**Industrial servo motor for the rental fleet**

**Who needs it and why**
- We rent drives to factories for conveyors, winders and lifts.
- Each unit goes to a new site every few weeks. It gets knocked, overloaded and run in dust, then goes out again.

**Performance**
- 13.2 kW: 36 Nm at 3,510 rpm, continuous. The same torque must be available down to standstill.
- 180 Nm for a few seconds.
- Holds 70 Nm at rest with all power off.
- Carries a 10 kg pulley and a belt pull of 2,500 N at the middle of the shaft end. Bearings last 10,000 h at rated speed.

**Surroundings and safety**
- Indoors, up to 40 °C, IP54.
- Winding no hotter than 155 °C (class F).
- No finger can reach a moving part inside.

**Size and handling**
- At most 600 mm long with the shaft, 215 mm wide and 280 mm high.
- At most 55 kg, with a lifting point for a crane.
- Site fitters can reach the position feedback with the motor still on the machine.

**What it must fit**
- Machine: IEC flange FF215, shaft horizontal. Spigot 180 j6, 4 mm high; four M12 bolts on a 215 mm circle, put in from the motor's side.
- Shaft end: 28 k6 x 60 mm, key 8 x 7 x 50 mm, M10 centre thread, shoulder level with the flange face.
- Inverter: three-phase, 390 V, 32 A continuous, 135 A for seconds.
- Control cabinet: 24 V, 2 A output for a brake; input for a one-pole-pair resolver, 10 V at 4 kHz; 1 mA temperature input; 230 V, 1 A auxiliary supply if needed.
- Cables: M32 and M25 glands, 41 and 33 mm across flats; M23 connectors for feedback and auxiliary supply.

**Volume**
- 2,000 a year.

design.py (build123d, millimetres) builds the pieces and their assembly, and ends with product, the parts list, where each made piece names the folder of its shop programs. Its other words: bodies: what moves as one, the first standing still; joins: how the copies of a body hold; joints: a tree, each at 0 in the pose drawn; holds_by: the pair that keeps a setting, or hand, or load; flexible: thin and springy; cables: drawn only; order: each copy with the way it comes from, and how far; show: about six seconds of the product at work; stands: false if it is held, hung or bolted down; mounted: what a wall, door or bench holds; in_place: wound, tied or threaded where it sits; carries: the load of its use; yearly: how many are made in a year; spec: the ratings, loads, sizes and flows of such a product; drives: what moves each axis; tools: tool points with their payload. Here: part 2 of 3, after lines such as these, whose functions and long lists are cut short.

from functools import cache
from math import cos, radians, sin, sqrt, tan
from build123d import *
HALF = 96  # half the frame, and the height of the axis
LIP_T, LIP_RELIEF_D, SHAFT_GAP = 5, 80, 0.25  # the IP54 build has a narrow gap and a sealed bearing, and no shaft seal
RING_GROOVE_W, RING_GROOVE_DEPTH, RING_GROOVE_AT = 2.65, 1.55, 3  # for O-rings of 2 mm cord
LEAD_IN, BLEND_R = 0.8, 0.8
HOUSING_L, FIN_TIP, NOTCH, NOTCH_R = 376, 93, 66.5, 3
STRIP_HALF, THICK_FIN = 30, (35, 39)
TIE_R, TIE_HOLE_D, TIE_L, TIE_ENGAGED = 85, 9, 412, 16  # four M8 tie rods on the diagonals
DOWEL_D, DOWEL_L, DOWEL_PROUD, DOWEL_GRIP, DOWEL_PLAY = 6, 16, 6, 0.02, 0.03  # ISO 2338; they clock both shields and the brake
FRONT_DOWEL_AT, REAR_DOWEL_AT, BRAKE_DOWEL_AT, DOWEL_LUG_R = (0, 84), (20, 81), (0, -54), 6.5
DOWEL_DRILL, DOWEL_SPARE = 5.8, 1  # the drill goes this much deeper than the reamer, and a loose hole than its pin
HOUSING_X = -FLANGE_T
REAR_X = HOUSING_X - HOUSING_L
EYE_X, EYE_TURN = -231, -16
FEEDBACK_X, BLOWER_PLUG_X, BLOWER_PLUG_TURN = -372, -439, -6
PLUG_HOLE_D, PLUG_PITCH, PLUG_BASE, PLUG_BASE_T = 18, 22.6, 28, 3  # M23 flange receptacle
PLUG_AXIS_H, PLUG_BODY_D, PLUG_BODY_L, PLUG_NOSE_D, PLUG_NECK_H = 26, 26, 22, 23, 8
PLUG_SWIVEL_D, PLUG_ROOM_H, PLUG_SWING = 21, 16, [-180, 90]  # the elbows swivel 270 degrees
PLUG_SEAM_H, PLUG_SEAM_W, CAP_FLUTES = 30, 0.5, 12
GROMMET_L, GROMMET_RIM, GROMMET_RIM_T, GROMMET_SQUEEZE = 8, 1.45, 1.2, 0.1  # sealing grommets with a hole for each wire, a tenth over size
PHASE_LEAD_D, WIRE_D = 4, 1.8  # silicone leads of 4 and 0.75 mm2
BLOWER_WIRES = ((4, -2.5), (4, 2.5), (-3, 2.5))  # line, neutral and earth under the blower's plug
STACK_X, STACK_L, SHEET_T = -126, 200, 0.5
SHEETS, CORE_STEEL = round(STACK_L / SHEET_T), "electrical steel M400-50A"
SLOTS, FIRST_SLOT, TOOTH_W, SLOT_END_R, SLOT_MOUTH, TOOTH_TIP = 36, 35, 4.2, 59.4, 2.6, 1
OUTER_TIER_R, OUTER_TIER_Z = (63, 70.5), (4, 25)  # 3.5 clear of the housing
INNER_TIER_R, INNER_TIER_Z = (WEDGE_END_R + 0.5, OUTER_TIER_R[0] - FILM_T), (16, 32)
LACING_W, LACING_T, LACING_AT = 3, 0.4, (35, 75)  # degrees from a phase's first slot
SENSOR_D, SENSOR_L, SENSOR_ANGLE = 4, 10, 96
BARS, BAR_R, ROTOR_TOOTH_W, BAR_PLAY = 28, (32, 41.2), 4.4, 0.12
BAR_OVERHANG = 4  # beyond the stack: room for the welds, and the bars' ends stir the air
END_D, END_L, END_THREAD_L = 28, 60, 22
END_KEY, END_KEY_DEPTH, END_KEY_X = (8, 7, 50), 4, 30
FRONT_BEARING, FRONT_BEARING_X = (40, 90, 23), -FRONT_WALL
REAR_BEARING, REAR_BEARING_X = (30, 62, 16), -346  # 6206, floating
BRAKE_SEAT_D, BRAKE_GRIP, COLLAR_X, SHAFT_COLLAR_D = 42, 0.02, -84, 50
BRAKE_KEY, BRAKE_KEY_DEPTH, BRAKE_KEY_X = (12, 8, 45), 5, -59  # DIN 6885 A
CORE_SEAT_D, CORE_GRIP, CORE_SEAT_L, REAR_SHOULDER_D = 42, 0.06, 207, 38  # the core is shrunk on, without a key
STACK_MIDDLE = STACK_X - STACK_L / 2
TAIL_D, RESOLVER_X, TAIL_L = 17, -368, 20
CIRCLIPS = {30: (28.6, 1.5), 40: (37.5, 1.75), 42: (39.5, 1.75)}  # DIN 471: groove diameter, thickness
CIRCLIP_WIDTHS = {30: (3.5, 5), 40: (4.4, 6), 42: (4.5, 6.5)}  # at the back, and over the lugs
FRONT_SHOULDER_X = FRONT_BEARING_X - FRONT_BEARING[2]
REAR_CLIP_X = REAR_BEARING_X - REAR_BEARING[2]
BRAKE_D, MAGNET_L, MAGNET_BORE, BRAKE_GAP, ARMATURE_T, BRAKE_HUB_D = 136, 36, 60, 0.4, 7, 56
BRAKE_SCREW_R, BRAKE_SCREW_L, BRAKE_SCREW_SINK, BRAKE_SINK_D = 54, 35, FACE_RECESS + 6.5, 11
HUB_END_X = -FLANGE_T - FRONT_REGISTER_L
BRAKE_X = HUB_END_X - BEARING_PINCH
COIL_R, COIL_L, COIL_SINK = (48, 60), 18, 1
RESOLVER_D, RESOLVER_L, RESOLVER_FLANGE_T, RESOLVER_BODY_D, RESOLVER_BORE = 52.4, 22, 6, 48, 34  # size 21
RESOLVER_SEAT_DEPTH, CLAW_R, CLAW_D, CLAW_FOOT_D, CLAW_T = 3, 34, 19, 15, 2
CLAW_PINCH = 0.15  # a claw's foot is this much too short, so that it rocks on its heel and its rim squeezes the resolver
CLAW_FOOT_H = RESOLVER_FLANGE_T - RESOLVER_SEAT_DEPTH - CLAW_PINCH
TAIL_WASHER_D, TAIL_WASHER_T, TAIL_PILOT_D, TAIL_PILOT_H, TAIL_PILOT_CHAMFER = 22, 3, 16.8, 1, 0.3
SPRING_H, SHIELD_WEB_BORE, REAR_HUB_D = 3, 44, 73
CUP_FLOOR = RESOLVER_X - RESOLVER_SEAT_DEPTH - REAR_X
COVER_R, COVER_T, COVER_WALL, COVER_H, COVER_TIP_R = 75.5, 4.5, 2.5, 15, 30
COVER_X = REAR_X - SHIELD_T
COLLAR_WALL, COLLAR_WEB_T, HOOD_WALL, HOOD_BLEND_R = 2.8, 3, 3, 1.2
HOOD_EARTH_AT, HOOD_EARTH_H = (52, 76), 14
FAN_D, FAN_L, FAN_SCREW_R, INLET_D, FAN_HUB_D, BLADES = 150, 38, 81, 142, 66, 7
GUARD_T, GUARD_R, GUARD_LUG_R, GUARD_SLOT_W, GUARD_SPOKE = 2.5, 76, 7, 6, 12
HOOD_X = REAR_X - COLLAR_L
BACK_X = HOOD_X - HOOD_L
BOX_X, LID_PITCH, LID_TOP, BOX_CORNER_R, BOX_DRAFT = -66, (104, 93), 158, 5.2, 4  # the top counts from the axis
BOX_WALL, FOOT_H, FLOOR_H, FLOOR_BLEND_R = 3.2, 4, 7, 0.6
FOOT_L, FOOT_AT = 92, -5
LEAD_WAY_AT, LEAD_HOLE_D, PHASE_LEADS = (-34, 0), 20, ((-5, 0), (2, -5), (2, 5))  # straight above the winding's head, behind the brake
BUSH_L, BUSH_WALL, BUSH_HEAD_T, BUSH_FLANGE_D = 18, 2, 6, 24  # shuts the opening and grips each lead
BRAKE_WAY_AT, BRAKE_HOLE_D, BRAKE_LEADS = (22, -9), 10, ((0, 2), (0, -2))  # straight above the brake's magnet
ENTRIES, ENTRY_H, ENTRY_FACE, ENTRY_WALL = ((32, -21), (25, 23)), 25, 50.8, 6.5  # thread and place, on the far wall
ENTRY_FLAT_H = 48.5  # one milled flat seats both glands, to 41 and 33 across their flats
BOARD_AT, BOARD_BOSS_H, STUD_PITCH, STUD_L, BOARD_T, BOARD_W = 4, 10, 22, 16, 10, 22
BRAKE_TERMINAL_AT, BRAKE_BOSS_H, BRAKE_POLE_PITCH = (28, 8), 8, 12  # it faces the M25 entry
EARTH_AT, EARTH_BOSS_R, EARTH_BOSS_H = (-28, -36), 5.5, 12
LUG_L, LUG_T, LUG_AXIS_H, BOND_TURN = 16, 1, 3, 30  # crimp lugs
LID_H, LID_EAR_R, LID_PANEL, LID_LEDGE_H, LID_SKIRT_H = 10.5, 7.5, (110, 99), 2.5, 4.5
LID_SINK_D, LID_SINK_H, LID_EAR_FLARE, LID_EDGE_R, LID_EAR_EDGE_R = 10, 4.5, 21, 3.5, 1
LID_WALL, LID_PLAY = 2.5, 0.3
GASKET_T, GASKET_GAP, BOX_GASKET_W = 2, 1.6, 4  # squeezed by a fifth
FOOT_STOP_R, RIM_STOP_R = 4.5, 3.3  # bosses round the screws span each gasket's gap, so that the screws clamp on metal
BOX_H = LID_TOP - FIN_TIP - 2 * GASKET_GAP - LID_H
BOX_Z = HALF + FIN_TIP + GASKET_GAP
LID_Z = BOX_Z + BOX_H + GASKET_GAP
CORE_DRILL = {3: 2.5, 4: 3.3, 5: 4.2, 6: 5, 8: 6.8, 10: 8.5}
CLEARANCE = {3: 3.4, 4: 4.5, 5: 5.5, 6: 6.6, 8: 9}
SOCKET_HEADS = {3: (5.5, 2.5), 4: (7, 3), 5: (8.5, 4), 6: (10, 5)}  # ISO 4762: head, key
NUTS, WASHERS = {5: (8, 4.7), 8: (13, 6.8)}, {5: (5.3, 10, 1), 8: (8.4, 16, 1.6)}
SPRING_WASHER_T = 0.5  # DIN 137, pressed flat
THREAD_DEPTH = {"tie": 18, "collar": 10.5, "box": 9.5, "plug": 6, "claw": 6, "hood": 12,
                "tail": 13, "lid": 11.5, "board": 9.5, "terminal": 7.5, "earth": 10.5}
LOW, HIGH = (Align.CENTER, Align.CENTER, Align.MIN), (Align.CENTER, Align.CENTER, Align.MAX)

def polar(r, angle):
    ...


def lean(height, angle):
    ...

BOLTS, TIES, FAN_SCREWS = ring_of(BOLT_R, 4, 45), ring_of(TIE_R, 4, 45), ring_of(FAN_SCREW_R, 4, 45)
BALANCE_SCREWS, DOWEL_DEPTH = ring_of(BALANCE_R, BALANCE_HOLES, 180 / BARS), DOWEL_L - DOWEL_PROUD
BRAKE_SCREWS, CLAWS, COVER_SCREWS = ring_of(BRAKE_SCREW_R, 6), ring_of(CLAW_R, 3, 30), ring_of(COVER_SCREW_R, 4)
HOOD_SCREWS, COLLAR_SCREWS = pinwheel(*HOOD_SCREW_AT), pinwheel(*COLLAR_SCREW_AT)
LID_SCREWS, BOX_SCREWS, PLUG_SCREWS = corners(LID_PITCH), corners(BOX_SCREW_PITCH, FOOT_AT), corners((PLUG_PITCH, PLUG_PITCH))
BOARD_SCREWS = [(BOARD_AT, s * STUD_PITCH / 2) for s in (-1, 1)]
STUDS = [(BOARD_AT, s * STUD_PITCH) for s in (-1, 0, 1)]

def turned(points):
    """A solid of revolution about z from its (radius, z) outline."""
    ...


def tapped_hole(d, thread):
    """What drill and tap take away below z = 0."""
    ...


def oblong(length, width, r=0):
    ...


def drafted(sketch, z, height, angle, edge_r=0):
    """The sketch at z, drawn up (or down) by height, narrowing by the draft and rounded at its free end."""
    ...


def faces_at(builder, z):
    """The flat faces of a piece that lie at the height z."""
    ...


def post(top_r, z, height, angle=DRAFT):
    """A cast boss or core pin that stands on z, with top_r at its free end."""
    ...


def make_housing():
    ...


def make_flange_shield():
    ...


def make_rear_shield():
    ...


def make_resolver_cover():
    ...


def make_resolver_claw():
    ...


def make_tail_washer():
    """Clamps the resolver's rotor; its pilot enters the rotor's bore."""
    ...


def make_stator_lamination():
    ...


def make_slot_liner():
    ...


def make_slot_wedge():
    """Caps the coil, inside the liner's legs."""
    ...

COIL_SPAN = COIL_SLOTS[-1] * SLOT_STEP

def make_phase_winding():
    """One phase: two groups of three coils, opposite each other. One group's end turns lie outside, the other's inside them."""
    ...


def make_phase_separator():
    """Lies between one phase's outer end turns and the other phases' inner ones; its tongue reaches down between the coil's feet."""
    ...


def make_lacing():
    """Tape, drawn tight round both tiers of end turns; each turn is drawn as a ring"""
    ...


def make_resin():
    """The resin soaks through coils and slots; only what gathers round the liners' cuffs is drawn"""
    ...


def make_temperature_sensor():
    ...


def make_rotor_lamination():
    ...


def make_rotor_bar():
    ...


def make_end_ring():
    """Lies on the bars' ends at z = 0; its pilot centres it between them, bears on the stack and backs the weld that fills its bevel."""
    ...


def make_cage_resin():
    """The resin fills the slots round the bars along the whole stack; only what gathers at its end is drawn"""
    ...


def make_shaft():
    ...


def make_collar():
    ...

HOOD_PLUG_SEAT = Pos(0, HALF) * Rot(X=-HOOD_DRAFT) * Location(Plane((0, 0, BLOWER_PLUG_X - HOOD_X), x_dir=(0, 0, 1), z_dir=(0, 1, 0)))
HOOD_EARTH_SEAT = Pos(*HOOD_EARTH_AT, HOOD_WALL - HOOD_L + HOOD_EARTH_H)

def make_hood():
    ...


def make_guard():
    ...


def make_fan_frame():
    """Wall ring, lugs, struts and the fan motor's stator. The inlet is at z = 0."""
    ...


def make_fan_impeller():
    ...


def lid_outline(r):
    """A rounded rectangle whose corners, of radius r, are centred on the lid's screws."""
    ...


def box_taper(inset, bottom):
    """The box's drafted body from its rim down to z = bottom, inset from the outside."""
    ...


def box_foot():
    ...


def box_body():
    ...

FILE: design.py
# Place, radius, height, thread and its depth: for the terminal board, the earth screw and the brake's terminal.
BOX_BOSSES = [*[(at, 4.5, BOARD_BOSS_H, 4, THREAD_DEPTH["board"]) for at in BOARD_SCREWS],
              (EARTH_AT, EARTH_BOSS_R, EARTH_BOSS_H, 5, THREAD_DEPTH["earth"]), (BRAKE_TERMINAL_AT, 4.5, BRAKE_BOSS_H, 4, THREAD_DEPTH["terminal"])]


@cache
def box_casting():
    depth = BOX_H - FLOOR_H
    with BuildPart() as room:
        add(box_taper(BOX_WALL, FLOOR_H))
        with Locations(*LID_SCREWS):
            add(post(BOX_CORNER_R + 0.1, FLOOR_H, depth, 1), mode=Mode.SUBTRACT)
        with Locations((0, ENTRY_FACE - ENTRY_WALL + 5)):  # thickens the wall for the entries' threads
            add(drafted(oblong(LID_PITCH[0], 10), FLOOR_H, depth, 1), mode=Mode.SUBTRACT)
    with BuildPart() as box:
        add(box_body())
        add(room.part, mode=Mode.SUBTRACT)
        for at, r, height, d, thread in BOX_BOSSES:
            with Locations(at):
                add(post(r, FLOOR_H, height, 2))
                add(post(CORE_DRILL[d] / 2 - 0.35, FLOOR_H + height, -0.7 * thread, 2), mode=Mode.SUBTRACT)
        fillet(faces_at(box, FLOOR_H).edges(), FLOOR_BLEND_R)
        for at, d in ((LEAD_WAY_AT, LEAD_HOLE_D), (BRAKE_WAY_AT, BRAKE_HOLE_D)):  # their rims trap the bush and the grommet
            with Locations(at):
                add(post(d / 2, FLOOR_H, -FLOOR_H, 3), mode=Mode.SUBTRACT)
        with Locations(*BOX_SCREWS):
            add(post(CLEARANCE[5] / 2, FLOOR_H, -FLOOR_H - GASKET_GAP, 2), mode=Mode.SUBTRACT)
        with Locations(*LID_SCREWS):
            add(post(RIM_STOP_R, BOX_H, GASKET_GAP, 3))
    return box.part


def entry_seat(x):
    return Location((x, ENTRY_FACE, ENTRY_H), (-90, 0, 0))


def make_terminal_box():
    with BuildPart() as box:
        add(box_casting())
        with Locations(*[(x, y, BOX_H + GASKET_GAP) for x, y in LID_SCREWS]):
            add(tapped_hole(4, THREAD_DEPTH["lid"]), mode=Mode.SUBTRACT)
        for (x, y), r, height, d, thread in BOX_BOSSES:
            with Locations((x, y, FLOOR_H + height)):
                add(tapped_hole(d, thread), mode=Mode.SUBTRACT)
        with Locations((0, ENTRY_FACE, 0)):
            Box(2 * LID_PITCH[0], 2, ENTRY_FLAT_H, align=(Align.CENTER, Align.MIN, Align.MIN), mode=Mode.SUBTRACT)
        for d, x in ENTRIES:
            with Locations(entry_seat(x)):
                Cylinder(d / 2, ENTRY_WALL + 1, align=HIGH, mode=Mode.SUBTRACT)
    return box.part


@cache
def lid_body():
    """The lid's outside: a skirt, a ledge, and a raised panel with blended edges that flares into four ears."""
    (x, y), (flat_x, flat_y) = LID_SCREWS[0], (size / 2 - LID_EDGE_R - 1 for size in LID_PANEL)
    with BuildSketch() as ears:
        with BuildLine():
            Polyline((x - LID_EAR_FLARE, flat_y), (0, flat_y), (0, 0), (flat_x, 0), (flat_x, y - LID_EAR_FLARE))
            ear = CenterArc((x, y), LID_EAR_R - 0.4, -24, 138)
            Line((flat_x, y - LID_EAR_FLARE), ear @ 0)
            Line(ear @ 1, (x - LID_EAR_FLARE, flat_y))
        make_face()
        mirror(about=Plane.XZ)
        mirror(about=Plane.YZ)
    with BuildPart() as body:
        add(drafted(oblong(*LID_PANEL, LID_EAR_R), LID_LEDGE_H, LID_H - LID_LEDGE_H, 2, edge_r=LID_EDGE_R))
        add(drafted(ears.sketch, LID_LEDGE_H, LID_H - LID_LEDGE_H, 2, edge_r=LID_EAR_EDGE_R))
        add(drafted(lid_outline(LID_EAR_R), -LID_SKIRT_H, LID_SKIRT_H + LID_LEDGE_H, 2))
        with Locations(*LID_SCREWS):
            add(post(LID_SINK_D / 2 - 0.3, LID_H, -LID_SINK_H, 4), mode=Mode.SUBTRACT)
    return body.part


def make_lid():
    with BuildPart() as room:
        add(drafted(oblong(LID_PANEL[0] - 2 * LID_WALL, LID_PANEL[1] - 2 * LID_WALL, 3), 0, LID_H - LID_WALL, 3))
        with Locations(*LID_SCREWS):
            add(post(LID_EAR_R - 0.5, LID_H, -LID_H, 3), mode=Mode.SUBTRACT)
        fillet(faces_at(room, LID_H - LID_WALL).edges(), BLEND_R)
    with BuildPart() as lid:
        add(lid_body())
        add(drafted(lid_outline(BOX_CORNER_R + LID_PLAY + 0.15), -LID_SKIRT_H, LID_SKIRT_H, 2, edge_r=0.5), mode=Mode.SUBTRACT)
        add(room.part, mode=Mode.SUBTRACT)
        with Locations(*LID_SCREWS):
            add(post(CLEARANCE[4] / 2, 0, LID_H - LID_SINK_H, 2), mode=Mode.SUBTRACT)
    return lid.part


def make_lid_gasket():
    with BuildPart() as gasket:
        with BuildSketch():
            add(lid_outline(BOX_CORNER_R))
            add(lid_outline(BOX_CORNER_R - BOX_WALL), mode=Mode.SUBTRACT)
            with Locations(*LID_SCREWS):
                Circle(BOX_CORNER_R)
                Circle(RIM_STOP_R + 0.2, mode=Mode.SUBTRACT)
        extrude(amount=GASKET_T)
    return gasket.part


def make_box_gasket():
    with BuildPart() as gasket:
        with BuildSketch():
            add(box_foot())
            with Locations((FOOT_AT, 0)):
                RectangleRounded(FOOT_L - 2 * BOX_GASKET_W, 2 * (STRIP_HALF - BOX_GASKET_W), 2, mode=Mode.SUBTRACT)
        extrude(amount=GASKET_T)
    return gasket.part


def make_lead_bush():
    """Lines the housing's opening and shuts it round the three phase leads; the terminal box squeezes its flange."""
    outside, flange, bore, less = LEAD_HOLE_D / 2, BUSH_FLANGE_D / 2, LEAD_HOLE_D / 2 - BUSH_WALL, lean(BUSH_L, 1)
    with BuildPart() as bush:
        add(turned([(0, GASKET_T), (flange, GASKET_T), (flange, 0), (outside, 0), (outside - less, -BUSH_L), (bore, -BUSH_L),
                    (bore - less, GASKET_T - BUSH_HEAD_T), (0, GASKET_T - BUSH_HEAD_T)]))
        with Locations(*[(x, y, GASKET_T) for x, y in PHASE_LEADS]):
            Hole(PHASE_LEAD_D / 2, BUSH_HEAD_T)
    return bush.part


# ================================================================ bought parts

def make_bearing_inner(bore, outside, width):
    split = bore / 2 + (outside - bore) / 6
    return turned([(bore / 2 + 0.5, 0), (split, 0), (split, width / 4), (split - 2, width / 2), (split, 3 * width / 4), (split, width),
                   (bore / 2 + 0.5, width), (bore / 2, width - 0.5), (bore / 2, 0.5)])


def make_bearing_outer(bore, outside, width):
    """The outer ring, with the balls and shields as one."""
    split, land, r = bore / 2 + (outside - bore) / 6 + 0.05, outside / 2 - (outside - bore) / 6, outside / 2
    return turned([(split, 0.5), (land, 0.5), (land, 0), (r - 0.5, 0), (r, 0.5), (r, width - 0.5), (r - 0.5, width), (land, width),
                   (land, width - 0.5), (split, width - 0.5), (split, 3 * width / 4), (split - 2, width / 2), (split, width / 4)])


def make_circlip(d):
    (groove, thickness), (back, lug) = CIRCLIPS[d], CIRCLIP_WIDTHS[d]
    with BuildPart() as clip:
        with BuildSketch():
            with Locations((0, -back / 4)):
                Circle(groove / 2 + 0.75 * back)
            with Locations((0, groove / 2 + lug / 2 - 1)):
                RectangleRounded(14, lug + 2, 2)
            Circle(groove / 2, mode=Mode.SUBTRACT)
            Rectangle(3, d, align=(Align.CENTER, Align.MIN), mode=Mode.SUBTRACT)
            with Locations((-4.2, (groove + lug) / 2), (4.2, (groove + lug) / 2)):
                Circle(1.1, mode=Mode.SUBTRACT)
        extrude(amount=thickness)
    return clip.part


def make_dowel():
    """ISO 2338."""
    r, end = DOWEL_D / 2, 0.6
    return turned([(0, 0), (r - end, 0), (r, end), (r, DOWEL_L - end), (r - end, DOWEL_L), (0, DOWEL_L)])


def make_wave_spring():
    """Four waves, 4.8 high when free; drawn pressed, 0.1 into each seat."""
    outer, width, strip, waves, step = REAR_BEARING[1] / 2 - 0.5, 5, 0.5, 4, 9
    rise = (SPRING_H + 0.2 - strip) / 2
    with BuildPart() as spring:
        for angle in range(0, 360, step):
            with BuildSketch(Plane.XZ.rotated((0, 0, angle))):
                with Locations((outer - width / 2, SPRING_H / 2 + rise * cos(radians(waves * (angle - 2 * step))))):
                    Rectangle(width, strip)
        loft(ruled=True)
    return spring.part


def make_key(width, height, length):
    with BuildPart() as key:
        with BuildSketch():
            SlotOverall(length, width)
        extrude(amount=height)
        chamfer(key.edges().group_by(Axis.Z)[-1], 0.3)
    return key.part


def make_brake_magnet():
    """Pole rings and magnets; the pilot clamps the front bearing's outer ring."""
    bore, relief, pilot, r = MAGNET_BORE / 2, LIP_RELIEF_D / 2, FRONT_BEARING[1] / 2 - 0.02, BRAKE_D / 2
    reach, floor = FRONT_SHOULDER_X - BRAKE_X, COIL_SINK + COIL_L - MAGNET_L
    with BuildPart() as magnet:
        add(turned([(bore, 0), (relief, 0), (relief, reach), (pilot - 0.4, reach), (pilot, reach - 0.4), (pilot, 0), (r - 1, 0), (r, -1), (r, -MAGNET_L),
                    (COIL_R[1], -MAGNET_L), (COIL_R[1], floor), (COIL_R[0], floor), (COIL_R[0], -MAGNET_L), (bore, -MAGNET_L)]))
        with Locations(*BRAKE_SCREWS):
            Cylinder(6 / 2, 12, align=HIGH, mode=Mode.SUBTRACT)
        with Locations(BRAKE_DOWEL_AT):
            Cylinder((DOWEL_D + 2 * DOWEL_PLAY) / 2, DOWEL_PROUD + DOWEL_SPARE, align=HIGH, mode=Mode.SUBTRACT)
        with Locations((BRAKE_WAY_AT[1], r, floor)):  # way for the coil's leads
            Box(BRAKE_HOLE_D, 2 * (r - COIL_R[1] + 6), 12, align=LOW, mode=Mode.SUBTRACT)
    return magnet.part


def make_brake_coil():
    """The potted release coil, between the pole rings."""
    face = COIL_SINK - MAGNET_L
    return turned([(COIL_R[0], face), (COIL_R[1], face), (COIL_R[1], face + COIL_L), (COIL_R[0], face + COIL_L)])


def make_brake_armature():
    """Armature disc, flat spring and keyed hub; z = 0 lies against the shaft's collar, and the hub's nose against the bearing."""
    bore, hub, length = BRAKE_SEAT_D / 2, BRAKE_HUB_D / 2, FRONT_SHOULDER_X - COLLAR_X
    face = BRAKE_X - MAGNET_L - BRAKE_GAP - COLLAR_X
    back = face - ARMATURE_T
    with BuildPart() as armature:
        add(turned([(bore + 0.5, 0), (50, 0), (50, back - 0.7), (56, back - 0.7), (56, back), (BRAKE_D / 2, back), (BRAKE_D / 2, face),
                    (36, face), (36, back - 0.7), (hub, back - 0.7), (hub, length - 1), (hub - 1, length), (bore, length), (bore, 0.5)]))
        Box(BRAKE_KEY[0] + 0.04, bore + BRAKE_KEY[1] - BRAKE_KEY_DEPTH + 0.3, length, align=(Align.CENTER, Align.MIN, Align.MIN), mode=Mode.SUBTRACT)
    return armature.part


def make_resolver_stator():
    r = RESOLVER_D / 2 - 0.01
    return turned([(RESOLVER_BORE / 2, 0), (r - 0.3, 0), (r, -0.3), (r, -RESOLVER_FLANGE_T), (RESOLVER_BODY_D / 2, -RESOLVER_FLANGE_T),
                   (RESOLVER_BODY_D / 2, -RESOLVER_L), (RESOLVER_BORE / 2, -RESOLVER_L)])


def make_resolver_rotor():
    r, sleeve = RESOLVER_BORE / 2 - 0.3, TAIL_WASHER_D / 2
    return turned([(TAIL_D / 2, 0), (sleeve + 2, 0), (sleeve + 2, -2), (r, -2), (r, 2 - RESOLVER_L), (sleeve, 2 - RESOLVER_L), (sleeve, -RESOLVER_L), (TAIL_D / 2, -RESOLVER_L)])


def make_plug_flange():
    with BuildPart() as flange:
        with BuildSketch():
            RectangleRounded(PLUG_BASE, PLUG_BASE, 2.7)
            with Locations(*PLUG_SCREWS):
                Circle(3.2 / 2, mode=Mode.SUBTRACT)
        extrude(amount=PLUG_BASE_T)
        Cylinder(PLUG_BODY_D / 2 - 0.5, PLUG_NECK_H, align=LOW)
        Cylinder(PLUG_SWIVEL_D / 2, PLUG_NECK_H, align=LOW, mode=Mode.SUBTRACT)
    return flange.part


def make_plug_elbow(pins):
    """The swivelling part of an M23 receptacle; it points along +y."""
    r, flat = PLUG_BODY_D / 2, 5.5
    with BuildPart() as elbow:
        with BuildSketch(Plane.XZ.offset(r)):
            with Locations((0, PLUG_AXIS_H)):
                Circle(r + 0.6)
                Rectangle(2 * r, 2 * r - 1, mode=Mode.INTERSECT)
                with Locations(*[polar(r + 0.7, 90 + side * angle) for side in (-1, 1) for angle in (34, 45, 56)]):
                    Circle(0.8, mode=Mode.SUBTRACT)
        extrude(amount=-r - PLUG_BODY_L)
        with BuildSketch() as plan:
            Polygon((-flat, -r), (flat, -r), (r, -flat), (r, 2 * r), (-r, 2 * r), (-r, -flat), align=None)
        extrude(amount=2 * PLUG_AXIS_H, mode=Mode.INTERSECT)
        add(turned([(0, 1), (PLUG_SWIVEL_D / 2, 1), (PLUG_SWIVEL_D / 2, PLUG_NECK_H), (r - 1.2, PLUG_NECK_H), (r - 0.4, PLUG_SEAM_H), (0, PLUG_SEAM_H)]))
        with BuildSketch(Plane.XY.offset(PLUG_SEAM_H)):  # the seam of the elbow's lid
            Rectangle(4 * r, 4 * r)
            add(offset(plan.sketch, -PLUG_SEAM_W, kind=Kind.INTERSECTION, mode=Mode.PRIVATE), mode=Mode.SUBTRACT)
        extrude(amount=PLUG_SEAM_W, mode=Mode.SUBTRACT)
        Cylinder(PLUG_HOLE_D / 2 - 1, PLUG_ROOM_H, align=LOW, mode=Mode.SUBTRACT)
        with Locations(Location((0, PLUG_BODY_L, PLUG_AXIS_H), (-90, 0, 0))):
            Cylinder(PLUG_NOSE_D / 2, 16, align=LOW)
            with Locations((0, 0, 5)):
                Cylinder(PLUG_NOSE_D / 2 - 2, 11, align=LOW, mode=Mode.SUBTRACT)
                with PolarLocations(6, pins):
                    Cylinder(0.5, 8, align=LOW)
        with Locations((0, -8, PLUG_AXIS_H + r - 0.5)):  # the screw of the elbow's lid
            Cylinder(3, 1.2, align=HIGH, mode=Mode.SUBTRACT)
            Cylinder(2.4, 2.4)
            with Locations((0, 0, 1.2)):
                Cylinder(1, 1.5, align=HIGH, mode=Mode.SUBTRACT)
        with Locations((0, 2, PLUG_AXIS_H + r - 0.5)):
            Cylinder(4, 0.3, align=HIGH, mode=Mode.SUBTRACT)
    return elbow.part


def make_grommet(hole_d, wires, rim_t, sleeve_l=0):
    """A rubber plug that seals a hole round single wires; the piece above traps its rim, and a sleeve lines that piece's hole."""
    r, rim = hole_d / 2 * (1 + GROMMET_SQUEEZE), hole_d / 2 + GROMMET_RIM
    with BuildPart() as grommet:
        add(turned([(0, rim_t), (rim, rim_t), (rim, 0), (r, 0), (r, 2 - GROMMET_L), (hole_d / 2 - 0.3, -GROMMET_L), (0, -GROMMET_L)]))
        if sleeve_l:
            add(post(hole_d / 2 - 0.5, rim_t, sleeve_l))
        with Locations(*wires):
            Hole(WIRE_D / 2)
    return grommet.part


def make_plug_cap():
    bore, r, rim, length = PLUG_NOSE_D / 2 - 0.02, PLUG_BODY_D / 2, 15, 21
    with BuildPart() as cap:
        add(turned([(bore, 0), (r, 0), (r, length - 5), (rim, length - 5), (rim, length), (0, length), (0, length - 2), (bore, length - 2)]))
        with Locations((0, 0, length)):
            with PolarLocations(rim + 1.3, CAP_FLUTES):
                Cylinder(2.2, 5, align=HIGH, mode=Mode.SUBTRACT)
    return cap.part


def make_lifting_eye():
    """DIN 580 M8."""
    with BuildPart() as eye:
        add(turned([(0, -13), (3.4, -13), (4, -12.4), (4, 0), (10, 0), (10, 3), (6, 7), (0, 7)]))
        with Locations((0, 0, 18.2)):
            Torus(14, 4, rotation=(90, 0, 0))
    return eye.part


def make_blanking_plug(d):
    with BuildPart() as plug:
        add(turned([(d / 2 - 2.5, -8), (d / 2, -8), (d / 2, 0), (d / 2 + 2, 0), (d / 2 + 2, 2.5), (d / 2 + 1, 3.5), (0, 3.5), (0, 0), (d / 2 - 2.5, 0)]))
        with Locations((0, 0, 3.5)):
            Box(d / 2, 2, 1.8, align=HIGH, mode=Mode.SUBTRACT)
    return plug.part


def make_terminal_board():
    with BuildPart() as board:
        with BuildSketch():
            RectangleRounded(BOARD_W, 3 * STUD_PITCH - 4, 3)
        extrude(amount=BOARD_T - 2)
        with Locations(*[(0, y) for x, y in STUDS]):
            Cylinder(5.5, BOARD_T, align=LOW)
            Cylinder(5 / 2, BOARD_T + STUD_L, align=LOW)
            with Locations((-8, -3.55), (-8, 3.55)):  # ribs keep the lug from turning
                Box(5, 2, BOARD_T + NUTS[5][1] + LUG_T, align=LOW)
        with Locations(*[(0, y) for x, y in BOARD_SCREWS]):
            Box(BOARD_W - 4, 9.6, BOARD_T + 2, align=LOW)
            with Locations((0, 0, BOARD_T + 2)):
                CounterBoreHole(CLEARANCE[4] / 2, 7.6 / 2, BOARD_T + 2 - 4, BOARD_T + 2)
    return board.part


def make_ring_lug(barrel_d):
    with BuildPart() as lug:
        with BuildSketch():
            Circle(5)
            Rectangle(10, 5, align=(Align.MAX, Align.CENTER))
            Circle(5.3 / 2, mode=Mode.SUBTRACT)
        extrude(amount=LUG_T)
        with Locations(Location((-LUG_L / 2, 0, LUG_AXIS_H), (0, -90, 0))):
            Cylinder(barrel_d / 2, LUG_L / 2, align=LOW)
    return lug.part


def make_brake_terminal():
    with BuildPart() as block:
        Box(20, 14, 13, align=LOW)
        with Locations((0, 0, 13)):
            CounterBoreHole(CLEARANCE[4] / 2, 7.6 / 2, 10, 13)
            with GridLocations(BRAKE_POLE_PITCH, 7, 2, 2):
                Hole(1.8, 2)
    return block.part


def make_o_ring(bore, cord):
    with BuildPart() as ring:
        Torus((bore + cord) / 2, cord / 2)
    return ring.part


@cache
def make_socket_screw(d, length):
    """ISO 4762."""
    head, key = SOCKET_HEADS[d]
    with BuildPart() as screw:
        add(turned([(0, -length), (0.4 * d, -length), (d / 2, 0.1 * d - length), (d / 2, 0), (head / 2, 0), (head / 2, 0.9 * d), (head / 2 - 0.1 * d, d), (0, d)]))
        with BuildSketch(Plane.XY.offset(d)):
            RegularPolygon(key / 2, 6, major_radius=False)
        extrude(amount=-0.55 * d, mode=Mode.SUBTRACT)
    return screw.part


@cache
def make_pan_screw(d, length):
    """ISO 7045."""
    head, height = {4: (8, 3.1), 5: (9.5, 3.7)}[d]
    with BuildPart() as screw:
        add(turned([(0, -length), (0.4 * d, -length), (d / 2, 0.1 * d - length), (d / 2, 0), (head / 2, 0), (head / 2, 0.45 * height), (0.3 * head, height), (0, height)]))
        with Locations((0, 0, height)):
            Box(d, 0.2 * d, 0.6 * height, align=HIGH, mode=Mode.SUBTRACT)
            Box(0.2 * d, d, 0.6 * height, align=HIGH, mode=Mode.SUBTRACT)
    return screw.part


def make_tie_rod():
    return turned([(0, 0), (3.4, 0), (4, -0.6), (4, 0.6 - TIE_L), (3.4, -TIE_L), (0, -TIE_L)])


@cache
def make_nut(d):
    """ISO 4032."""
    flats, height = NUTS[d]
    with BuildPart() as nut:
        with BuildSketch():
            RegularPolygon(flats / 2, 6, major_radius=False)
            Circle(d / 2, mode=Mode.SUBTRACT)
        extrude(amount=height)
    return nut.part


def make_lock_nut():
    """ISO 7040 M8."""
    height = NUTS[8][1]
    with BuildPart() as nut:
        add(make_nut(8))
        add(turned([(4, height), (6.1, height), (5.2, height + 2.4), (4, height + 2.4)]))
    return nut.part


@cache
def make_washer(d, pressed_to=None):
    """ISO 7089; spring and serrated washers are drawn as flat rings"""
    bore, outside, thickness = WASHERS[d]
    return turned([(bore / 2, 0), (outside / 2, 0), (outside / 2, pressed_to or thickness), (bore / 2, pressed_to or thickness)])


# ================================================================ places

def on_axis(x, at=(0, 0), turn=0):
    """A piece's z along the shaft, its origin at the station x."""
    return Location(Plane((x, 0, HALF), x_dir=(0, 1, 0), z_dir=(1, 0, 0))) * Pos(*at) * Rot(Z=turn)


def from_rear(x, at=(0, 0)):
    return on_axis(x, at) * Rot(X=180)


def in_box(at, z):
    return Pos(BOX_X + at[0], at[1], BOX_Z + z)


TOP_Z = HALF + FIN_TIP

FAN_X, CLAW_X = BACK_X + HOOD_WALL, REAR_X + CUP_FLOOR - CLAW_PINCH
BOARD_H = FLOOR_H + BOARD_BOSS_H
LUG_H, EARTH_LUG_H = BOARD_H + BOARD_T + NUTS[5][1], FLOOR_H + EARTH_BOSS_H + WASHERS[5][2]
TOP_NUT_H = LUG_H + LUG_T + WASHERS[5][2] + SPRING_WASHER_T
BOND_AT = BOX_SCREWS[-1]  # this screw takes the earth past the gasket to the housing
BOX_SCREW_SEATS = [in_box(at, FLOOR_H + (LUG_T if at == BOND_AT else 0)) for at in BOX_SCREWS]
EARTH_SEATS = [in_box(EARTH_AT, FLOOR_H + EARTH_BOSS_H), on_axis(HOOD_X) * HOOD_EARTH_SEAT]
SENSOR_AT, SENSOR_X = polar(INNER_TIER_R[0] - SENSOR_D / 2, SENSOR_ANGLE), STACK_X - STACK_L - INNER_TIER_Z[1] + 1 + SENSOR_L / 2
FEEDBACK_SEAT, BLOWER_SEAT = Pos(FEEDBACK_X, 0, TOP_Z), on_axis(HOOD_X) * HOOD_PLUG_SEAT
CAP_SEAT = Location((0, PLUG_BODY_L, PLUG_AXIS_H), (-90, 0, 0))
RING_MIDDLE = RING_GROOVE_AT + RING_GROOVE_W / 2
SLOT_ANGLES = [FIRST_SLOT + 360 * k / SLOTS for k in range(SLOTS)]
PHASE_ANGLES = [FIRST_SLOT + a for a in (0, 240, 120)]
HEADS = (Location(), Rot(X=180))  # the two ends of the winding and of the cage

if __name__ == "__main__":
    stator_sheet, rotor_sheet, winding = make_stator_lamination(), make_rotor_lamination(), make_phase_winding()
    liner, wedge, claw, cap, lug = make_slot_liner(), make_slot_wedge(), make_resolver_claw(), make_plug_cap(), make_ring_lug(5.8)
    shield_ring, dowel, plug_flange, spring_washer = make_o_ring(146, 2), make_dowel(), make_plug_flange(), make_washer(5, SPRING_WASHER_T)
    separator, lacing, resin, bar, end_ring = make_phase_separator(), make_lacing(), make_resin(), make_rotor_bar(), make_end_ring()
    rod, lock_nut, cage_resin = make_tie_rod(), make_lock_nut(), make_cage_resin()
    sheet_stations = [STACK_X - (k + 1) * SHEET_T for k in range(SHEETS)]
    assembly = Compound(children=[
        on_axis(HOUSING_X) * make_housing(),  # Housing-1
        on_axis(0) * make_flange_shield(),  # Flange shield-1
        on_axis(REAR_X) * make_rear_shield(),  # Rear shield-1
        *[on_axis(x) * shield_ring for x in (HOUSING_X - RING_MIDDLE, REAR_X + RING_MIDDLE)],  # Shield O-ring
        *[on_axis(HOUSING_X + TIE_ENGAGED, at) * rod for at in TIES],  # Tie rod
        *[from_rear(COVER_X, at) * make_washer(8) for at in TIES],  # Tie washer
        *[from_rear(COVER_X - WASHERS[8][2], at) * lock_nut for at in TIES],  # Tie nut
        *[seat * Pos(Z=-DOWEL_DEPTH) * dowel for seat in (on_axis(HOUSING_X, FRONT_DOWEL_AT), from_rear(REAR_X, REAR_DOWEL_AT), from_rear(HUB_END_X, BRAKE_DOWEL_AT))],  # Dowel
        *[on_axis(x) * stator_sheet for x in sheet_stations],  # Stator lamination
        *[on_axis(STACK_MIDDLE, turn=a) * liner for a in SLOT_ANGLES],  # Slot liner
        *[on_axis(STACK_MIDDLE, turn=a) * wedge for a in SLOT_ANGLES],  # Slot wedge
        *[on_axis(STACK_MIDDLE, turn=a) * winding for a in PHASE_ANGLES],  # Phase winding
        *[on_axis(STACK_MIDDLE, turn=a + COIL_SPAN / 2) * head * separator for head in HEADS for a in PHASE_ANGLES],  # Phase separator
        *[on_axis(STACK_MIDDLE, turn=a + at) * head * lacing for head in HEADS for a in PHASE_ANGLES for at in LACING_AT],  # Lacing
        *[on_axis(STACK_MIDDLE) * head * resin for head in HEADS],  # Impregnating resin
        on_axis(SENSOR_X, SENSOR_AT) * make_temperature_sensor(),  # Temperature sensor-1
        on_axis(0) * make_shaft(),  # Shaft-1
        *[on_axis(x) * rotor_sheet for x in sheet_stations],  # Rotor lamination
        *[on_axis(STACK_MIDDLE, turn=360 * k / BARS) * bar for k in range(BARS)],  # Rotor bar
        *[on_axis(STACK_MIDDLE) * head * Pos(Z=STACK_L / 2 + BAR_OVERHANG) * end_ring for head in HEADS],  # End ring
        *[on_axis(STACK_MIDDLE) * head * cage_resin for head in HEADS],  # Cage resin
        Pos(END_KEY_X, 0, HALF + END_D / 2 - END_KEY_DEPTH) * make_key(*END_KEY),  # Output key-1
        Pos(BRAKE_KEY_X, 0, HALF + BRAKE_SEAT_D / 2 - BRAKE_KEY_DEPTH) * make_key(*BRAKE_KEY),  # Brake key-1
        on_axis(FRONT_SHOULDER_X) * make_bearing_inner(*FRONT_BEARING),  # Front bearing inner ring-1
        on_axis(FRONT_SHOULDER_X) * make_bearing_outer(*FRONT_BEARING),  # Front bearing outer ring-1
        on_axis(REAR_CLIP_X) * make_bearing_inner(*REAR_BEARING),  # Rear bearing inner ring-1
        on_axis(REAR_CLIP_X) * make_bearing_outer(*REAR_BEARING),  # Rear bearing outer ring-1
        on_axis(FRONT_BEARING_X) * make_circlip(FRONT_BEARING[0]),  # Front circlip-1
        from_rear(STACK_X - STACK_L) * make_circlip(CORE_SEAT_D),  # Core circlip-1
        from_rear(REAR_CLIP_X) * make_circlip(REAR_BEARING[0]),  # Rear circlip-1
        on_axis(REAR_CLIP_X - SPRING_H) * make_wave_spring(),  # Wave spring-1
        on_axis(BRAKE_X) * make_brake_magnet(),  # Brake magnet-1
        on_axis(BRAKE_X) * make_brake_coil(),  # Brake coil-1
        on_axis(COLLAR_X) * make_brake_armature(),  # Brake armature-1
        *[on_axis(-BRAKE_SCREW_SINK, at) * make_socket_screw(6, BRAKE_SCREW_L) for at in BRAKE_SCREWS],  # Brake screw
        on_axis(RESOLVER_X) * make_resolver_stator(),  # Resolver stator-1
        on_axis(RESOLVER_X) * make_resolver_rotor(),  # Resolver rotor-1
        *[from_rear(CLAW_X, at) * claw for at in CLAWS],  # Resolver claw
        *[from_rear(CLAW_X - CLAW_FOOT_H - CLAW_T, at) * make_socket_screw(3, 10) for at in CLAWS],  # Claw screw
        from_rear(RESOLVER_X - RESOLVER_L) * make_tail_washer(),  # Tail washer-1
        from_rear(RESOLVER_X - RESOLVER_L - TAIL_WASHER_T) * make_socket_screw(6, 16),  # Tail screw-1
        on_axis(COVER_X) * make_resolver_cover(),  # Resolver cover-1
        on_axis(COVER_X - RING_GROOVE_DEPTH / 2) * make_o_ring(140, 2),  # Cover O-ring-1
        *[from_rear(COVER_X - COVER_T, at) * make_socket_screw(4, 10) for at in COVER_SCREWS],  # Cover screw
        on_axis(REAR_X) * make_collar(),  # Collar-1
        *[from_rear(REAR_X - COLLAR_WEB_T, at) * make_socket_screw(5, 12) for at in COLLAR_SCREWS],  # Collar screw
        on_axis(HOOD_X) * make_hood(),  # Hood-1
        *[from_rear(BACK_X, at) * make_socket_screw(6, 60) for at in HOOD_SCREWS],  # Hood screw
        on_axis(FAN_X) * make_fan_frame(),  # Fan frame-1
        on_axis(FAN_X) * make_fan_impeller(),  # Fan impeller-1
        on_axis(BACK_X - GUARD_T) * make_guard(),  # Guard-1
        *[from_rear(BACK_X - GUARD_T, at) * make_pan_screw(4, 12) for at in FAN_SCREWS],  # Fan screw
        FEEDBACK_SEAT * plug_flange,  # Feedback plug flange-1
        FEEDBACK_SEAT * make_plug_elbow(12),  # Feedback plug-1
        BLOWER_SEAT * make_grommet(PLUG_HOLE_D, BLOWER_WIRES, GROMMET_RIM_T),  # Hood grommet-1
        BLOWER_SEAT * plug_flange,  # Blower plug flange-1
        BLOWER_SEAT * Rot(Z=BLOWER_PLUG_TURN) * make_plug_elbow(7),  # Blower plug-1
        *[seat * CAP_SEAT * cap for seat in (FEEDBACK_SEAT, BLOWER_SEAT * Rot(Z=BLOWER_PLUG_TURN))],  # Plug cap
        *[FEEDBACK_SEAT * Pos(x, y, PLUG_BASE_T) * make_socket_screw(3, 8) for x, y in PLUG_SCREWS],  # Feedback plug screw
        *[BLOWER_SEAT * Pos(x, y, PLUG_BASE_T) * make_socket_screw(3, 8) for x, y in PLUG_SCREWS],  # Blower plug screw
        Location((EYE_X, 0, TOP_Z), (0, 0, EYE_TURN)) * make_lifting_eye(),  # Lifting eye-1
        in_box(LEAD_WAY_AT, -GASKET_GAP) * make_lead_bush(),  # Lead bush-1
        in_box(BRAKE_WAY_AT, -GASKET_GAP) * make_grommet(BRAKE_HOLE_D, BRAKE_LEADS, GASKET_T, FLOOR_H),  # Brake grommet-1
        in_box((0, 0), -(GASKET_T + GASKET_GAP) / 2) * make_box_gasket(),  # Box gasket-1
        in_box((0, 0), 0) * make_terminal_box(),  # Terminal box-1
        *[seat * spring_washer for seat in BOX_SCREW_SEATS],  # Box washer
        *[seat * Pos(Z=SPRING_WASHER_T) * make_socket_screw(5, 16) for seat in BOX_SCREW_SEATS],  # Box screw
        in_box((BOARD_AT, 0), BOARD_H) * make_terminal_board(),  # Terminal board-1
        *[in_box(at, BOARD_H + 4) * make_socket_screw(4, 12) for at in BOARD_SCREWS],  # Board screw
        *[in_box(at, h) * make_nut(5) for h in (BOARD_H + BOARD_T, TOP_NUT_H) for at in STUDS],  # Terminal nut
        *[in_box(at, LUG_H) * lug for at in STUDS],  # Ring lug
        *[in_box(at, LUG_H + LUG_T) * make_washer(5) for at in STUDS],  # Terminal washer
        *[in_box(at, TOP_NUT_H - SPRING_WASHER_T) * spring_washer for at in STUDS],  # Terminal spring washer
        in_box(BRAKE_TERMINAL_AT, FLOOR_H + BRAKE_BOSS_H) * make_brake_terminal(),  # Brake terminal-1
        in_box(BRAKE_TERMINAL_AT, FLOOR_H + BRAKE_BOSS_H + 3) * make_socket_screw(4, 8),  # Brake terminal screw-1
        *[seat * make_washer(5) for seat in EARTH_SEATS],  # Earth washer
        *[place * lug for place in (in_box(BOND_AT, FLOOR_H) * Rot(Z=BOND_TURN), in_box(EARTH_AT, EARTH_LUG_H) * Rot(Z=180))],  # Earth lug
        EARTH_SEATS[1] * Pos(Z=WASHERS[5][2]) * make_ring_lug(5),  # Hood earth lug-1
        *[seat * Pos(Z=WASHERS[5][2] + LUG_T) * make_pan_screw(5, 10) for seat in EARTH_SEATS],  # Earth screw
        in_box((0, 0), 0) * entry_seat(ENTRIES[0][1]) * make_blanking_plug(ENTRIES[0][0]),  # Blanking plug M32-1
        in_box((0, 0), 0) * entry_seat(ENTRIES[1][1]) * make_blanking_plug(ENTRIES[1][0]),  # Blanking plug M25-1
        in_box((0, 0), BOX_H - (GASKET_T - GASKET_GAP) / 2) * make_lid_gasket(),  # Lid gasket-1
        Pos(BOX_X, 0, LID_Z) * make_lid(),  # Lid-1
        *[Pos(BOX_X + x, y, LID_Z + LID_H - LID_SINK_H) * make_pan_screw(4, 16) for x, y in LID_SCREWS],  # Lid screw
    ])


# ================================================================ product

def copies(name, count):
    return [f"{name}-{k + 1}" for k in range(count)]


def put(names, way, travel):
    return {"put": [names] if isinstance(names, str) else names, "from": way, "travel": travel}


def made(folder, material, finish):
    return {"folder": folder, "material": material, "finish": finish}


def bought(name, material, finish, grams, **more):
    return {"bought": name, "material": material, "finish": finish, "grams": grams, **more}


def thread(male, d, pitch, at, start, end):
    return {"male": male, "d": d, "pitch": pitch, "from": [*at, start], "to": [*at, end]}


def cable(d, finish, *points, ends_on="frame"):
    bodies = ["frame"] * (len(points) - 1) + [ends_on]
    return {"d": d, "finish": finish, "through": [[body, list(at), list(way)] for body, (at, way) in zip(bodies, points)]}


def at_station(x, r, angle):
    y, z = polar(r, angle)
    return x, y, HALF + z


FRONT, REAR, UP, DOWN, FAR, NEAR = [1, 0, 0], [-1, 0, 0], [0, 0, 1], [0, 0, -1], [0, 1, 0], [0, -1, 0]
OFF_HOOD = list(BLOWER_SEAT.z_axis.direction)
BLACK = "#262626 paint"
STATOR_SHEETS, ROTOR_SHEETS = copies("Stator lamination", SHEETS), copies("Rotor lamination", SHEETS)
PHASES, LINERS, WEDGES = copies("Phase winding", 3), copies("Slot liner", SLOTS), copies("Slot wedge", SLOTS)
SEPARATORS, LACINGS, RESINS = copies("Phase separator", 6), copies("Lacing", 6 * len(LACING_AT)), copies("Impregnating resin", 2)
ROTOR_BARS, END_RINGS, CAGE_RESINS, TERMINAL_NUTS = copies("Rotor bar", BARS), copies("End ring", 2), copies("Cage resin", 2), copies("Terminal nut", 2 * len(STUDS))
# Clearance C3 leaves play on the tight seats of a hot shaft.
LOCATING_BEARING = "ball bearing 6308-2RZ 40 x 90 x 23, clearance C3, high-temperature grease"
FLOATING_BEARING = "ball bearing 6206-2Z 30 x 62 x 16, clearance C3, high-temperature grease"
RESIN = "polyesterimide impregnating resin, class H"
BRAKE = "permanent magnet holding brake 24 V 35 W, 80 Nm, 136 x 51, bore 42"
RESOLVER = "frameless resolver size 21, one pole pair, 10 V 4 kHz"
FAN = "axial fan with external rotor motor, 150 x 38, 230 V 40 W, IP54, ball bearings, thermal cut-out"
FEEDBACK_PLUG = "M23 swivel elbow receptacle, 12 pins, keyed, with flange seal"
BLOWER_PLUG = "M23 swivel elbow receptacle, 6 pins and earth, 250 V, keyed, with flange seal"
OUTER_END = (STACK_X + OUTER_TIER_Z[1], sum(OUTER_TIER_R) / 2)
INNER_SIDE = (STACK_X + INNER_TIER_Z[1] - 3, INNER_TIER_R[1])
LUG_MOUTH_X, LUG_MOUTH_Z = BOX_X + BOARD_AT - LUG_L, BOX_Z + LUG_H + LUG_AXIS_H
LEAD_WAY_X, BRAKE_WAY_X = BOX_X + LEAD_WAY_AT[0], BOX_X + BRAKE_WAY_AT[0]
COIL_BACK_X, COIL_LEAD_Z, BRAKE_POLE_Z = BRAKE_X + COIL_SINK + COIL_L - MAGNET_L, HALF + COIL_R[1] - 3.5, BOX_Z + FLOOR_H + BRAKE_BOSS_H + 5
FAN_TERMINAL_X, FAN_TERMINAL_Z = FAN_X + FAN_L - 8, HALF + FAN_D / 2 + 4
# Where each wire enters the hood's grommet, leaves it, and ends in the plug.
BLOWER_WAYS = [[(tuple((BLOWER_SEAT * Pos(x, y, z)).position), OFF_HOOD) for z in (-GROMMET_L - 0.5, GROMMET_RIM_T + 0.5, PLUG_ROOM_H)] for x, y in BLOWER_WIRES]
BOND_WAY = [*polar(1, BOND_TURN), 0]
HOOD_LUG_X, HOOD_LUG_Y, HOOD_LUG_Z = FAN_X + HOOD_EARTH_H + WASHERS[5][2] + LUG_AXIS_H, HOOD_EARTH_AT[0] - LUG_L, HALF + HOOD_EARTH_AT[1]

product = {
    "name": "Blower-cooled asynchronous servo motor with brake and resolver",
    "yearly": 2000,
    "pieces": {
        "Housing": made("housing", "aluminium 6063-T6", BLACK),
        "Flange shield": made("flange_shield", "aluminium A356", BLACK),
        "Rear shield": made("rear_shield", "aluminium A380", BLACK),
        "Resolver cover": made("resolver_cover", "aluminium A380", BLACK),
        "Collar": made("collar", "aluminium A380", BLACK),
        "Hood": made("hood", "aluminium A380", "aluminium"),
        "Guard": made("guard", "mild steel S235", BLACK),
        "Terminal box": made("terminal_box", "aluminium A380", BLACK),
        "Lid": made("lid", "aluminium A380", BLACK),
        "Box gasket": made("box_gasket", "rubber NBR", "black rubber"),
        "Lid gasket": made("lid_gasket", "rubber NBR", "black rubber"),
        "Lead bush": made("lead_bush", "silicone", "black rubber"),
        "Shaft": made("shaft", "steel C45", "steel"),
        # The sheets of both cores have an insulating phosphate coat.
        "Stator lamination": made("stator_lamination", CORE_STEEL, "steel"),
        "Rotor lamination": made("rotor_lamination", CORE_STEEL, "steel"),
        "Rotor bar": made("rotor_bar", "aluminium 1050-H14", "aluminium"),
        "End ring": made("end_ring", "aluminium 1050-H14", "aluminium"),
        "Slot liner": {**made("slot_liner", "PPSU", "white plastic"), "flexible": True},
        "Slot wedge": {**made("slot_wedge", "PPSU", "white plastic"), "flexible": True},
        "Phase separator": {**made("phase_separator", "PPSU", "white plastic"), "flexible": True},
        "Resolver claw": made("resolver_claw", "free-cutting steel 11SMnPb30", "zinc steel"),
        "Tail washer": made("tail_washer", "free-cutting steel 11SMnPb30", "zinc steel"),
        # Wound from wire and drawn as solid bundles
        "Phase winding": bought("enamelled copper wire 0.9, class H, five in hand, 54 turns", "copper", "copper", 1050),
        "Lacing": bought("glass fibre lacing tape 3 x 0.4, class H", "fabric", "white fabric", 0.1),
        "Impregnating resin": bought(RESIN, "resin", "#a8642a plastic", 10),
        "Cage resin": bought(RESIN, "resin", "#a8642a plastic", 1),
        "Temperature sensor": bought("KTY 83-110 temperature sensor in a sleeve", "PET", "white plastic", 0.2),
        "Front bearing inner ring": bought(LOCATING_BEARING, "bearing steel 100Cr6", "steel", 170),
        "Front bearing outer ring": bought(LOCATING_BEARING, "bearing steel 100Cr6", "steel", 460),
        "Rear bearing inner ring": bought(FLOATING_BEARING, "bearing steel 100Cr6", "steel", 55),
        "Rear bearing outer ring": bought(FLOATING_BEARING, "bearing steel 100Cr6", "steel", 145),
        "Front circlip": bought("circlip DIN 471 40 x 1.75", "spring steel", "blackened steel", 6, flexible=True),
        "Core circlip": bought("circlip DIN 471 42 x 1.75", "spring steel", "blackened steel", 6.5, flexible=True),
        "Rear circlip": bought("circlip DIN 471 30 x 1.5", "spring steel", "blackened steel", 3, flexible=True),
        "Wave spring": bought("wave spring washer 61 x 51 x 0.5, 4.8 high, 170 N at 3, for bearing preload", "spring steel", "blackened steel", 3, flexible=True),
        "Output key": bought("parallel key DIN 6885 A 8 x 7 x 50", "steel C45", "steel", 21),
        "Brake key": bought("parallel key DIN 6885 A 12 x 8 x 45", "steel C45", "steel", 32),
        "Brake magnet": bought(BRAKE, "steel", "zinc steel", 2750, threads=[thread(False, 6, 1, at, 0, -12) for at in BRAKE_SCREWS]),
        "Brake coil": bought(BRAKE, "copper", "copper", 450),
        "Brake armature": bought(BRAKE, "steel", "blackened steel", 1250),
        "Resolver stator": bought(RESOLVER, "steel", "steel", 170),
        "Resolver rotor": bought(RESOLVER, "steel", "copper", 90),
        "Fan frame": bought(FAN, "aluminium", "black paint", 620, threads=[thread(False, 4, 0.7, at, 0, 8) for at in FAN_SCREWS]),
        "Fan impeller": bought(FAN, "steel", "black paint", 280),
        "Feedback plug flange": bought(FEEDBACK_PLUG, "zinc", BLACK, 14),
        "Feedback plug": bought(FEEDBACK_PLUG, "zinc", BLACK, 95),
        "Blower plug flange": bought(BLOWER_PLUG, "zinc", "nickel", 14),
        "Blower plug": bought(BLOWER_PLUG, "zinc", "nickel", 95),
        "Hood grommet": bought("multi-hole sealing grommet for a hole of 18, three wires of 1.8", "silicone", "black rubber", 2.6),
        "Brake grommet": bought("multi-hole sealing grommet with sleeve, for a hole of 10, two wires of 1.8", "silicone", "black rubber", 1.5),
        "Plug cap": bought("push-on dust cap for M23 receptacles", "LDPE", "black plastic", 4),
        "Lifting eye": bought("eye bolt DIN 580 M8", "steel", BLACK, 60, threads=[thread(True, 8, 1.25, (0, 0), 0, -13)]),
        # On each stud the winding's lug lies on a brass nut, and the supply's goes straight on it, under washer, spring washer and top nut.
        "Terminal board": bought("motor terminal board, three M5 brass studs, 690 V 40 A", "bakelite", "#7a2e24 plastic", 45,
                                 threads=[thread(True, 5, 0.8, (0, y), BOARD_T, BOARD_T + STUD_L) for x, y in STUDS]),
        "Ring lug": bought("crimp ring terminal M5 for 4 mm2", "copper", "tin", 2),
        "Earth lug": bought("crimp ring terminal M5 for 4 mm2", "copper", "tin", 2),
        "Hood earth lug": bought("crimp ring terminal M5 for 1.5 mm2", "copper", "tin", 1.5),
        "Brake terminal": bought("screw terminal block, two poles, 2.5 mm2", "PA6", "grey plastic", 8),
        **{f"Blanking plug M{d}": bought(f"blanking plug M{d} x 1.5 with seal", "PA6", "black plastic", d // 4, threads=[thread(True, d, 1.5, (0, 0), 0, -8)]) for d, x in ENTRIES},
        "Shield O-ring": {"bought": "ORING 146x2"},
        "Cover O-ring": {"bought": "ORING 140x2"},
        # Each rod is tightened to 12 kN, and the hot housing adds 7 kN; it bears 30.
        "Tie rod": bought(f"threaded rod DIN 976 M8 x {TIE_L}, class 10.9", "alloy steel 42CrMo4", "zinc steel", 130, threads=[thread(True, 8, 1.25, (0, 0), 0, -TIE_L)]),
        "Tie nut": {"bought": "ISO7040 M8"},
        "Tie washer": {"bought": "ISO7089 M8"},
        "Dowel": {"bought": f"ISO2338 {DOWEL_D}x{DOWEL_L}"},
        "Brake screw": {"bought": f"ISO4762 M6x{BRAKE_SCREW_L}"},
        "Claw screw": {"bought": "ISO4762 M3x10"},
        "Tail screw": {"bought": "ISO4762 M6x16"},
        "Cover screw": {"bought": "ISO4762 M4x10"},
        "Collar screw": {"bought": "ISO4762 M5x12"},
        "Hood screw": {"bought": "ISO4762 M6x60", "finish": "blackened steel"},
        "Fan screw": {"bought": "ISO7045 M4x12"},
        "Feedback plug screw": {"bought": "ISO4762 M3x8", "finish": "blackened steel"},
        "Blower plug screw": {"bought": "ISO4762 M3x8", "finish": "zinc steel"},
        "Box screw": {"bought": "ISO4762 M5x16"},
        "Box washer": {"bought": "DIN137 M5"},
        "Board screw": {"bought": "ISO4762 M4x12"},
        "Terminal washer": {"bought": "ISO7089 M5", "finish": "brass"},
        "Terminal spring washer": {"bought": "DIN137 M5"},
        "Terminal nut": {"bought": "ISO4032 M5", "finish": "brass"},
        "Brake terminal screw": {"bought": "ISO4762 M4x8"},
        "Earth washer": bought("serrated lock washer DIN 6798 A 5.3, stainless", "stainless spring steel 301", "steel", 0.4),
        "Earth screw": {"bought": "ISO7045 M5x10"},
        "Lid screw": {"bought": "ISO7045 M4x16", "finish": "blackened steel"},
    },
    "bodies": {
        "frame": ["Housing-1"],
        "rotor": ["Shaft-1", *ROTOR_SHEETS, *ROTOR_BARS, *END_RINGS, *CAGE_RESINS, "Output key-1", "Brake key-1", "Front bearing inner ring-1", "Rear bearing inner ring-1",
                  "Front circlip-1", "Core circlip-1", "Rear circlip-1", "Brake armature-1", "Resolver rotor-1", "Tail washer-1", "Tail screw-1"],
        "impeller": ["Fan impeller-1"],
        "feedback elbow": ["Feedback plug-1", "Plug cap-1"],
        "blower elbow": ["Blower plug-1", "Plug cap-2"],
    },
    "joins": [
        *[[a, b, "glue"] for a, b in zip(STATOR_SHEETS, STATOR_SHEETS[1:])],  # a bonding varnish, baked in the stack
        *[[sheet, "Housing-1", "press"] for sheet in STATOR_SHEETS],
        *[[sheet, "Shaft-1", "press"] for sheet in ROTOR_SHEETS],
        *[[bar, ring, "weld"] for ring in END_RINGS for bar in ROTOR_BARS],  # TIG, with pure aluminium filler, in passes that fill the ring's bevel
        *[[resin, part, "glue"] for resin, k in zip(CAGE_RESINS, (0, -1)) for part in (ROTOR_SHEETS[k], *ROTOR_BARS)],
        *[[liner, STATOR_SHEETS[0], "glue"] for liner in LINERS],
        *[[wedge, PHASES[-(slot // 3) % 3], "glue"] for slot, wedge in enumerate(WEDGES)],
        *[[phase, LINERS[slot], "glue"] for phase, slot in zip(PHASES, (0, 24, 12))],
        *[[separator, phase, "glue"] for separator, phase in zip(SEPARATORS, 2 * PHASES)],
        *[[resin, STATOR_SHEETS[k], "glue"] for resin, k in zip(RESINS, (0, -1))],
        ["Temperature sensor-1", "Phase winding-2", "glue"],
        *[[lacing, PHASES[k // len(LACING_AT) % 3], "tie"] for k, lacing in enumerate(LACINGS)],
        *[[part, "Shaft-1", "press"] for part in ("Front bearing inner ring-1", "Rear bearing inner ring-1", "Brake armature-1", "Output key-1", "Brake key-1")],
        *[[dowel, seat, "press"] for dowel, seat in zip(copies("Dowel", 3), ("Housing-1", "Housing-1", "Flange shield-1"))],
        ["Hood grommet-1", "Hood-1", "press"],
        ["Brake grommet-1", "Housing-1", "press"],
        ["Plug cap-1", "Feedback plug-1", "press"],
        ["Plug cap-2", "Blower plug-1", "press"],
        # Thread locker, which also seals the holes that reach the inside
        ["Tail screw-1", "Shaft-1", "glue"],
        ["Lifting eye-1", "Housing-1", "glue"],
        *[[screw, "Flange shield-1", "glue"] for screw in copies("Tie rod", 4)],
        *[[screw, "Brake magnet-1", "glue"] for screw in copies("Brake screw", 6)],
        *[[screw, "Rear shield-1", "glue"] for screw in copies("Claw screw", 3)],
    ],
    "joints": [
        {"name": "shaft", "type": "hinge", "on": "frame", "moves": "rotor", "at": [0, 0, HALF], "axis": FRONT},
        {"name": "blower", "type": "hinge", "on": "frame", "moves": "impeller", "at": [FAN_X + FAN_L / 2, 0, HALF], "axis": REAR},  # this way round it blows toward the fins
        {"name": "feedback swivel", "type": "hinge", "on": "frame", "moves": "feedback elbow", "at": list(FEEDBACK_SEAT.position), "axis": UP,
         "range": PLUG_SWING, "holds_by": ["Feedback plug-1", "Feedback plug flange-1"]},
        {"name": "blower swivel", "type": "hinge", "on": "frame", "moves": "blower elbow", "at": list(BLOWER_SEAT.position), "axis": OFF_HOOD,
         "range": [end - BLOWER_PLUG_TURN for end in PLUG_SWING], "holds_by": ["Blower plug-1", "Blower plug flange-1"]},
    ],
    "drives": [
        {"joint": "shaft", "by": ["Phase winding-1", "Rotor bar-1"], "rated": 36, "peak": 180, "speed": 3510 * 6, "brake": True},  # 8000 rpm with a weakened field
        {"joint": "blower", "by": ["Fan frame-1", "Fan impeller-1"], "rated": 0.06, "peak": 0.08, "speed": 2700 * 6},
    ],
    "tools": [{"on": "Shaft-1", "at": [END_L / 2, 0, HALF], "payload_kg": 10}],
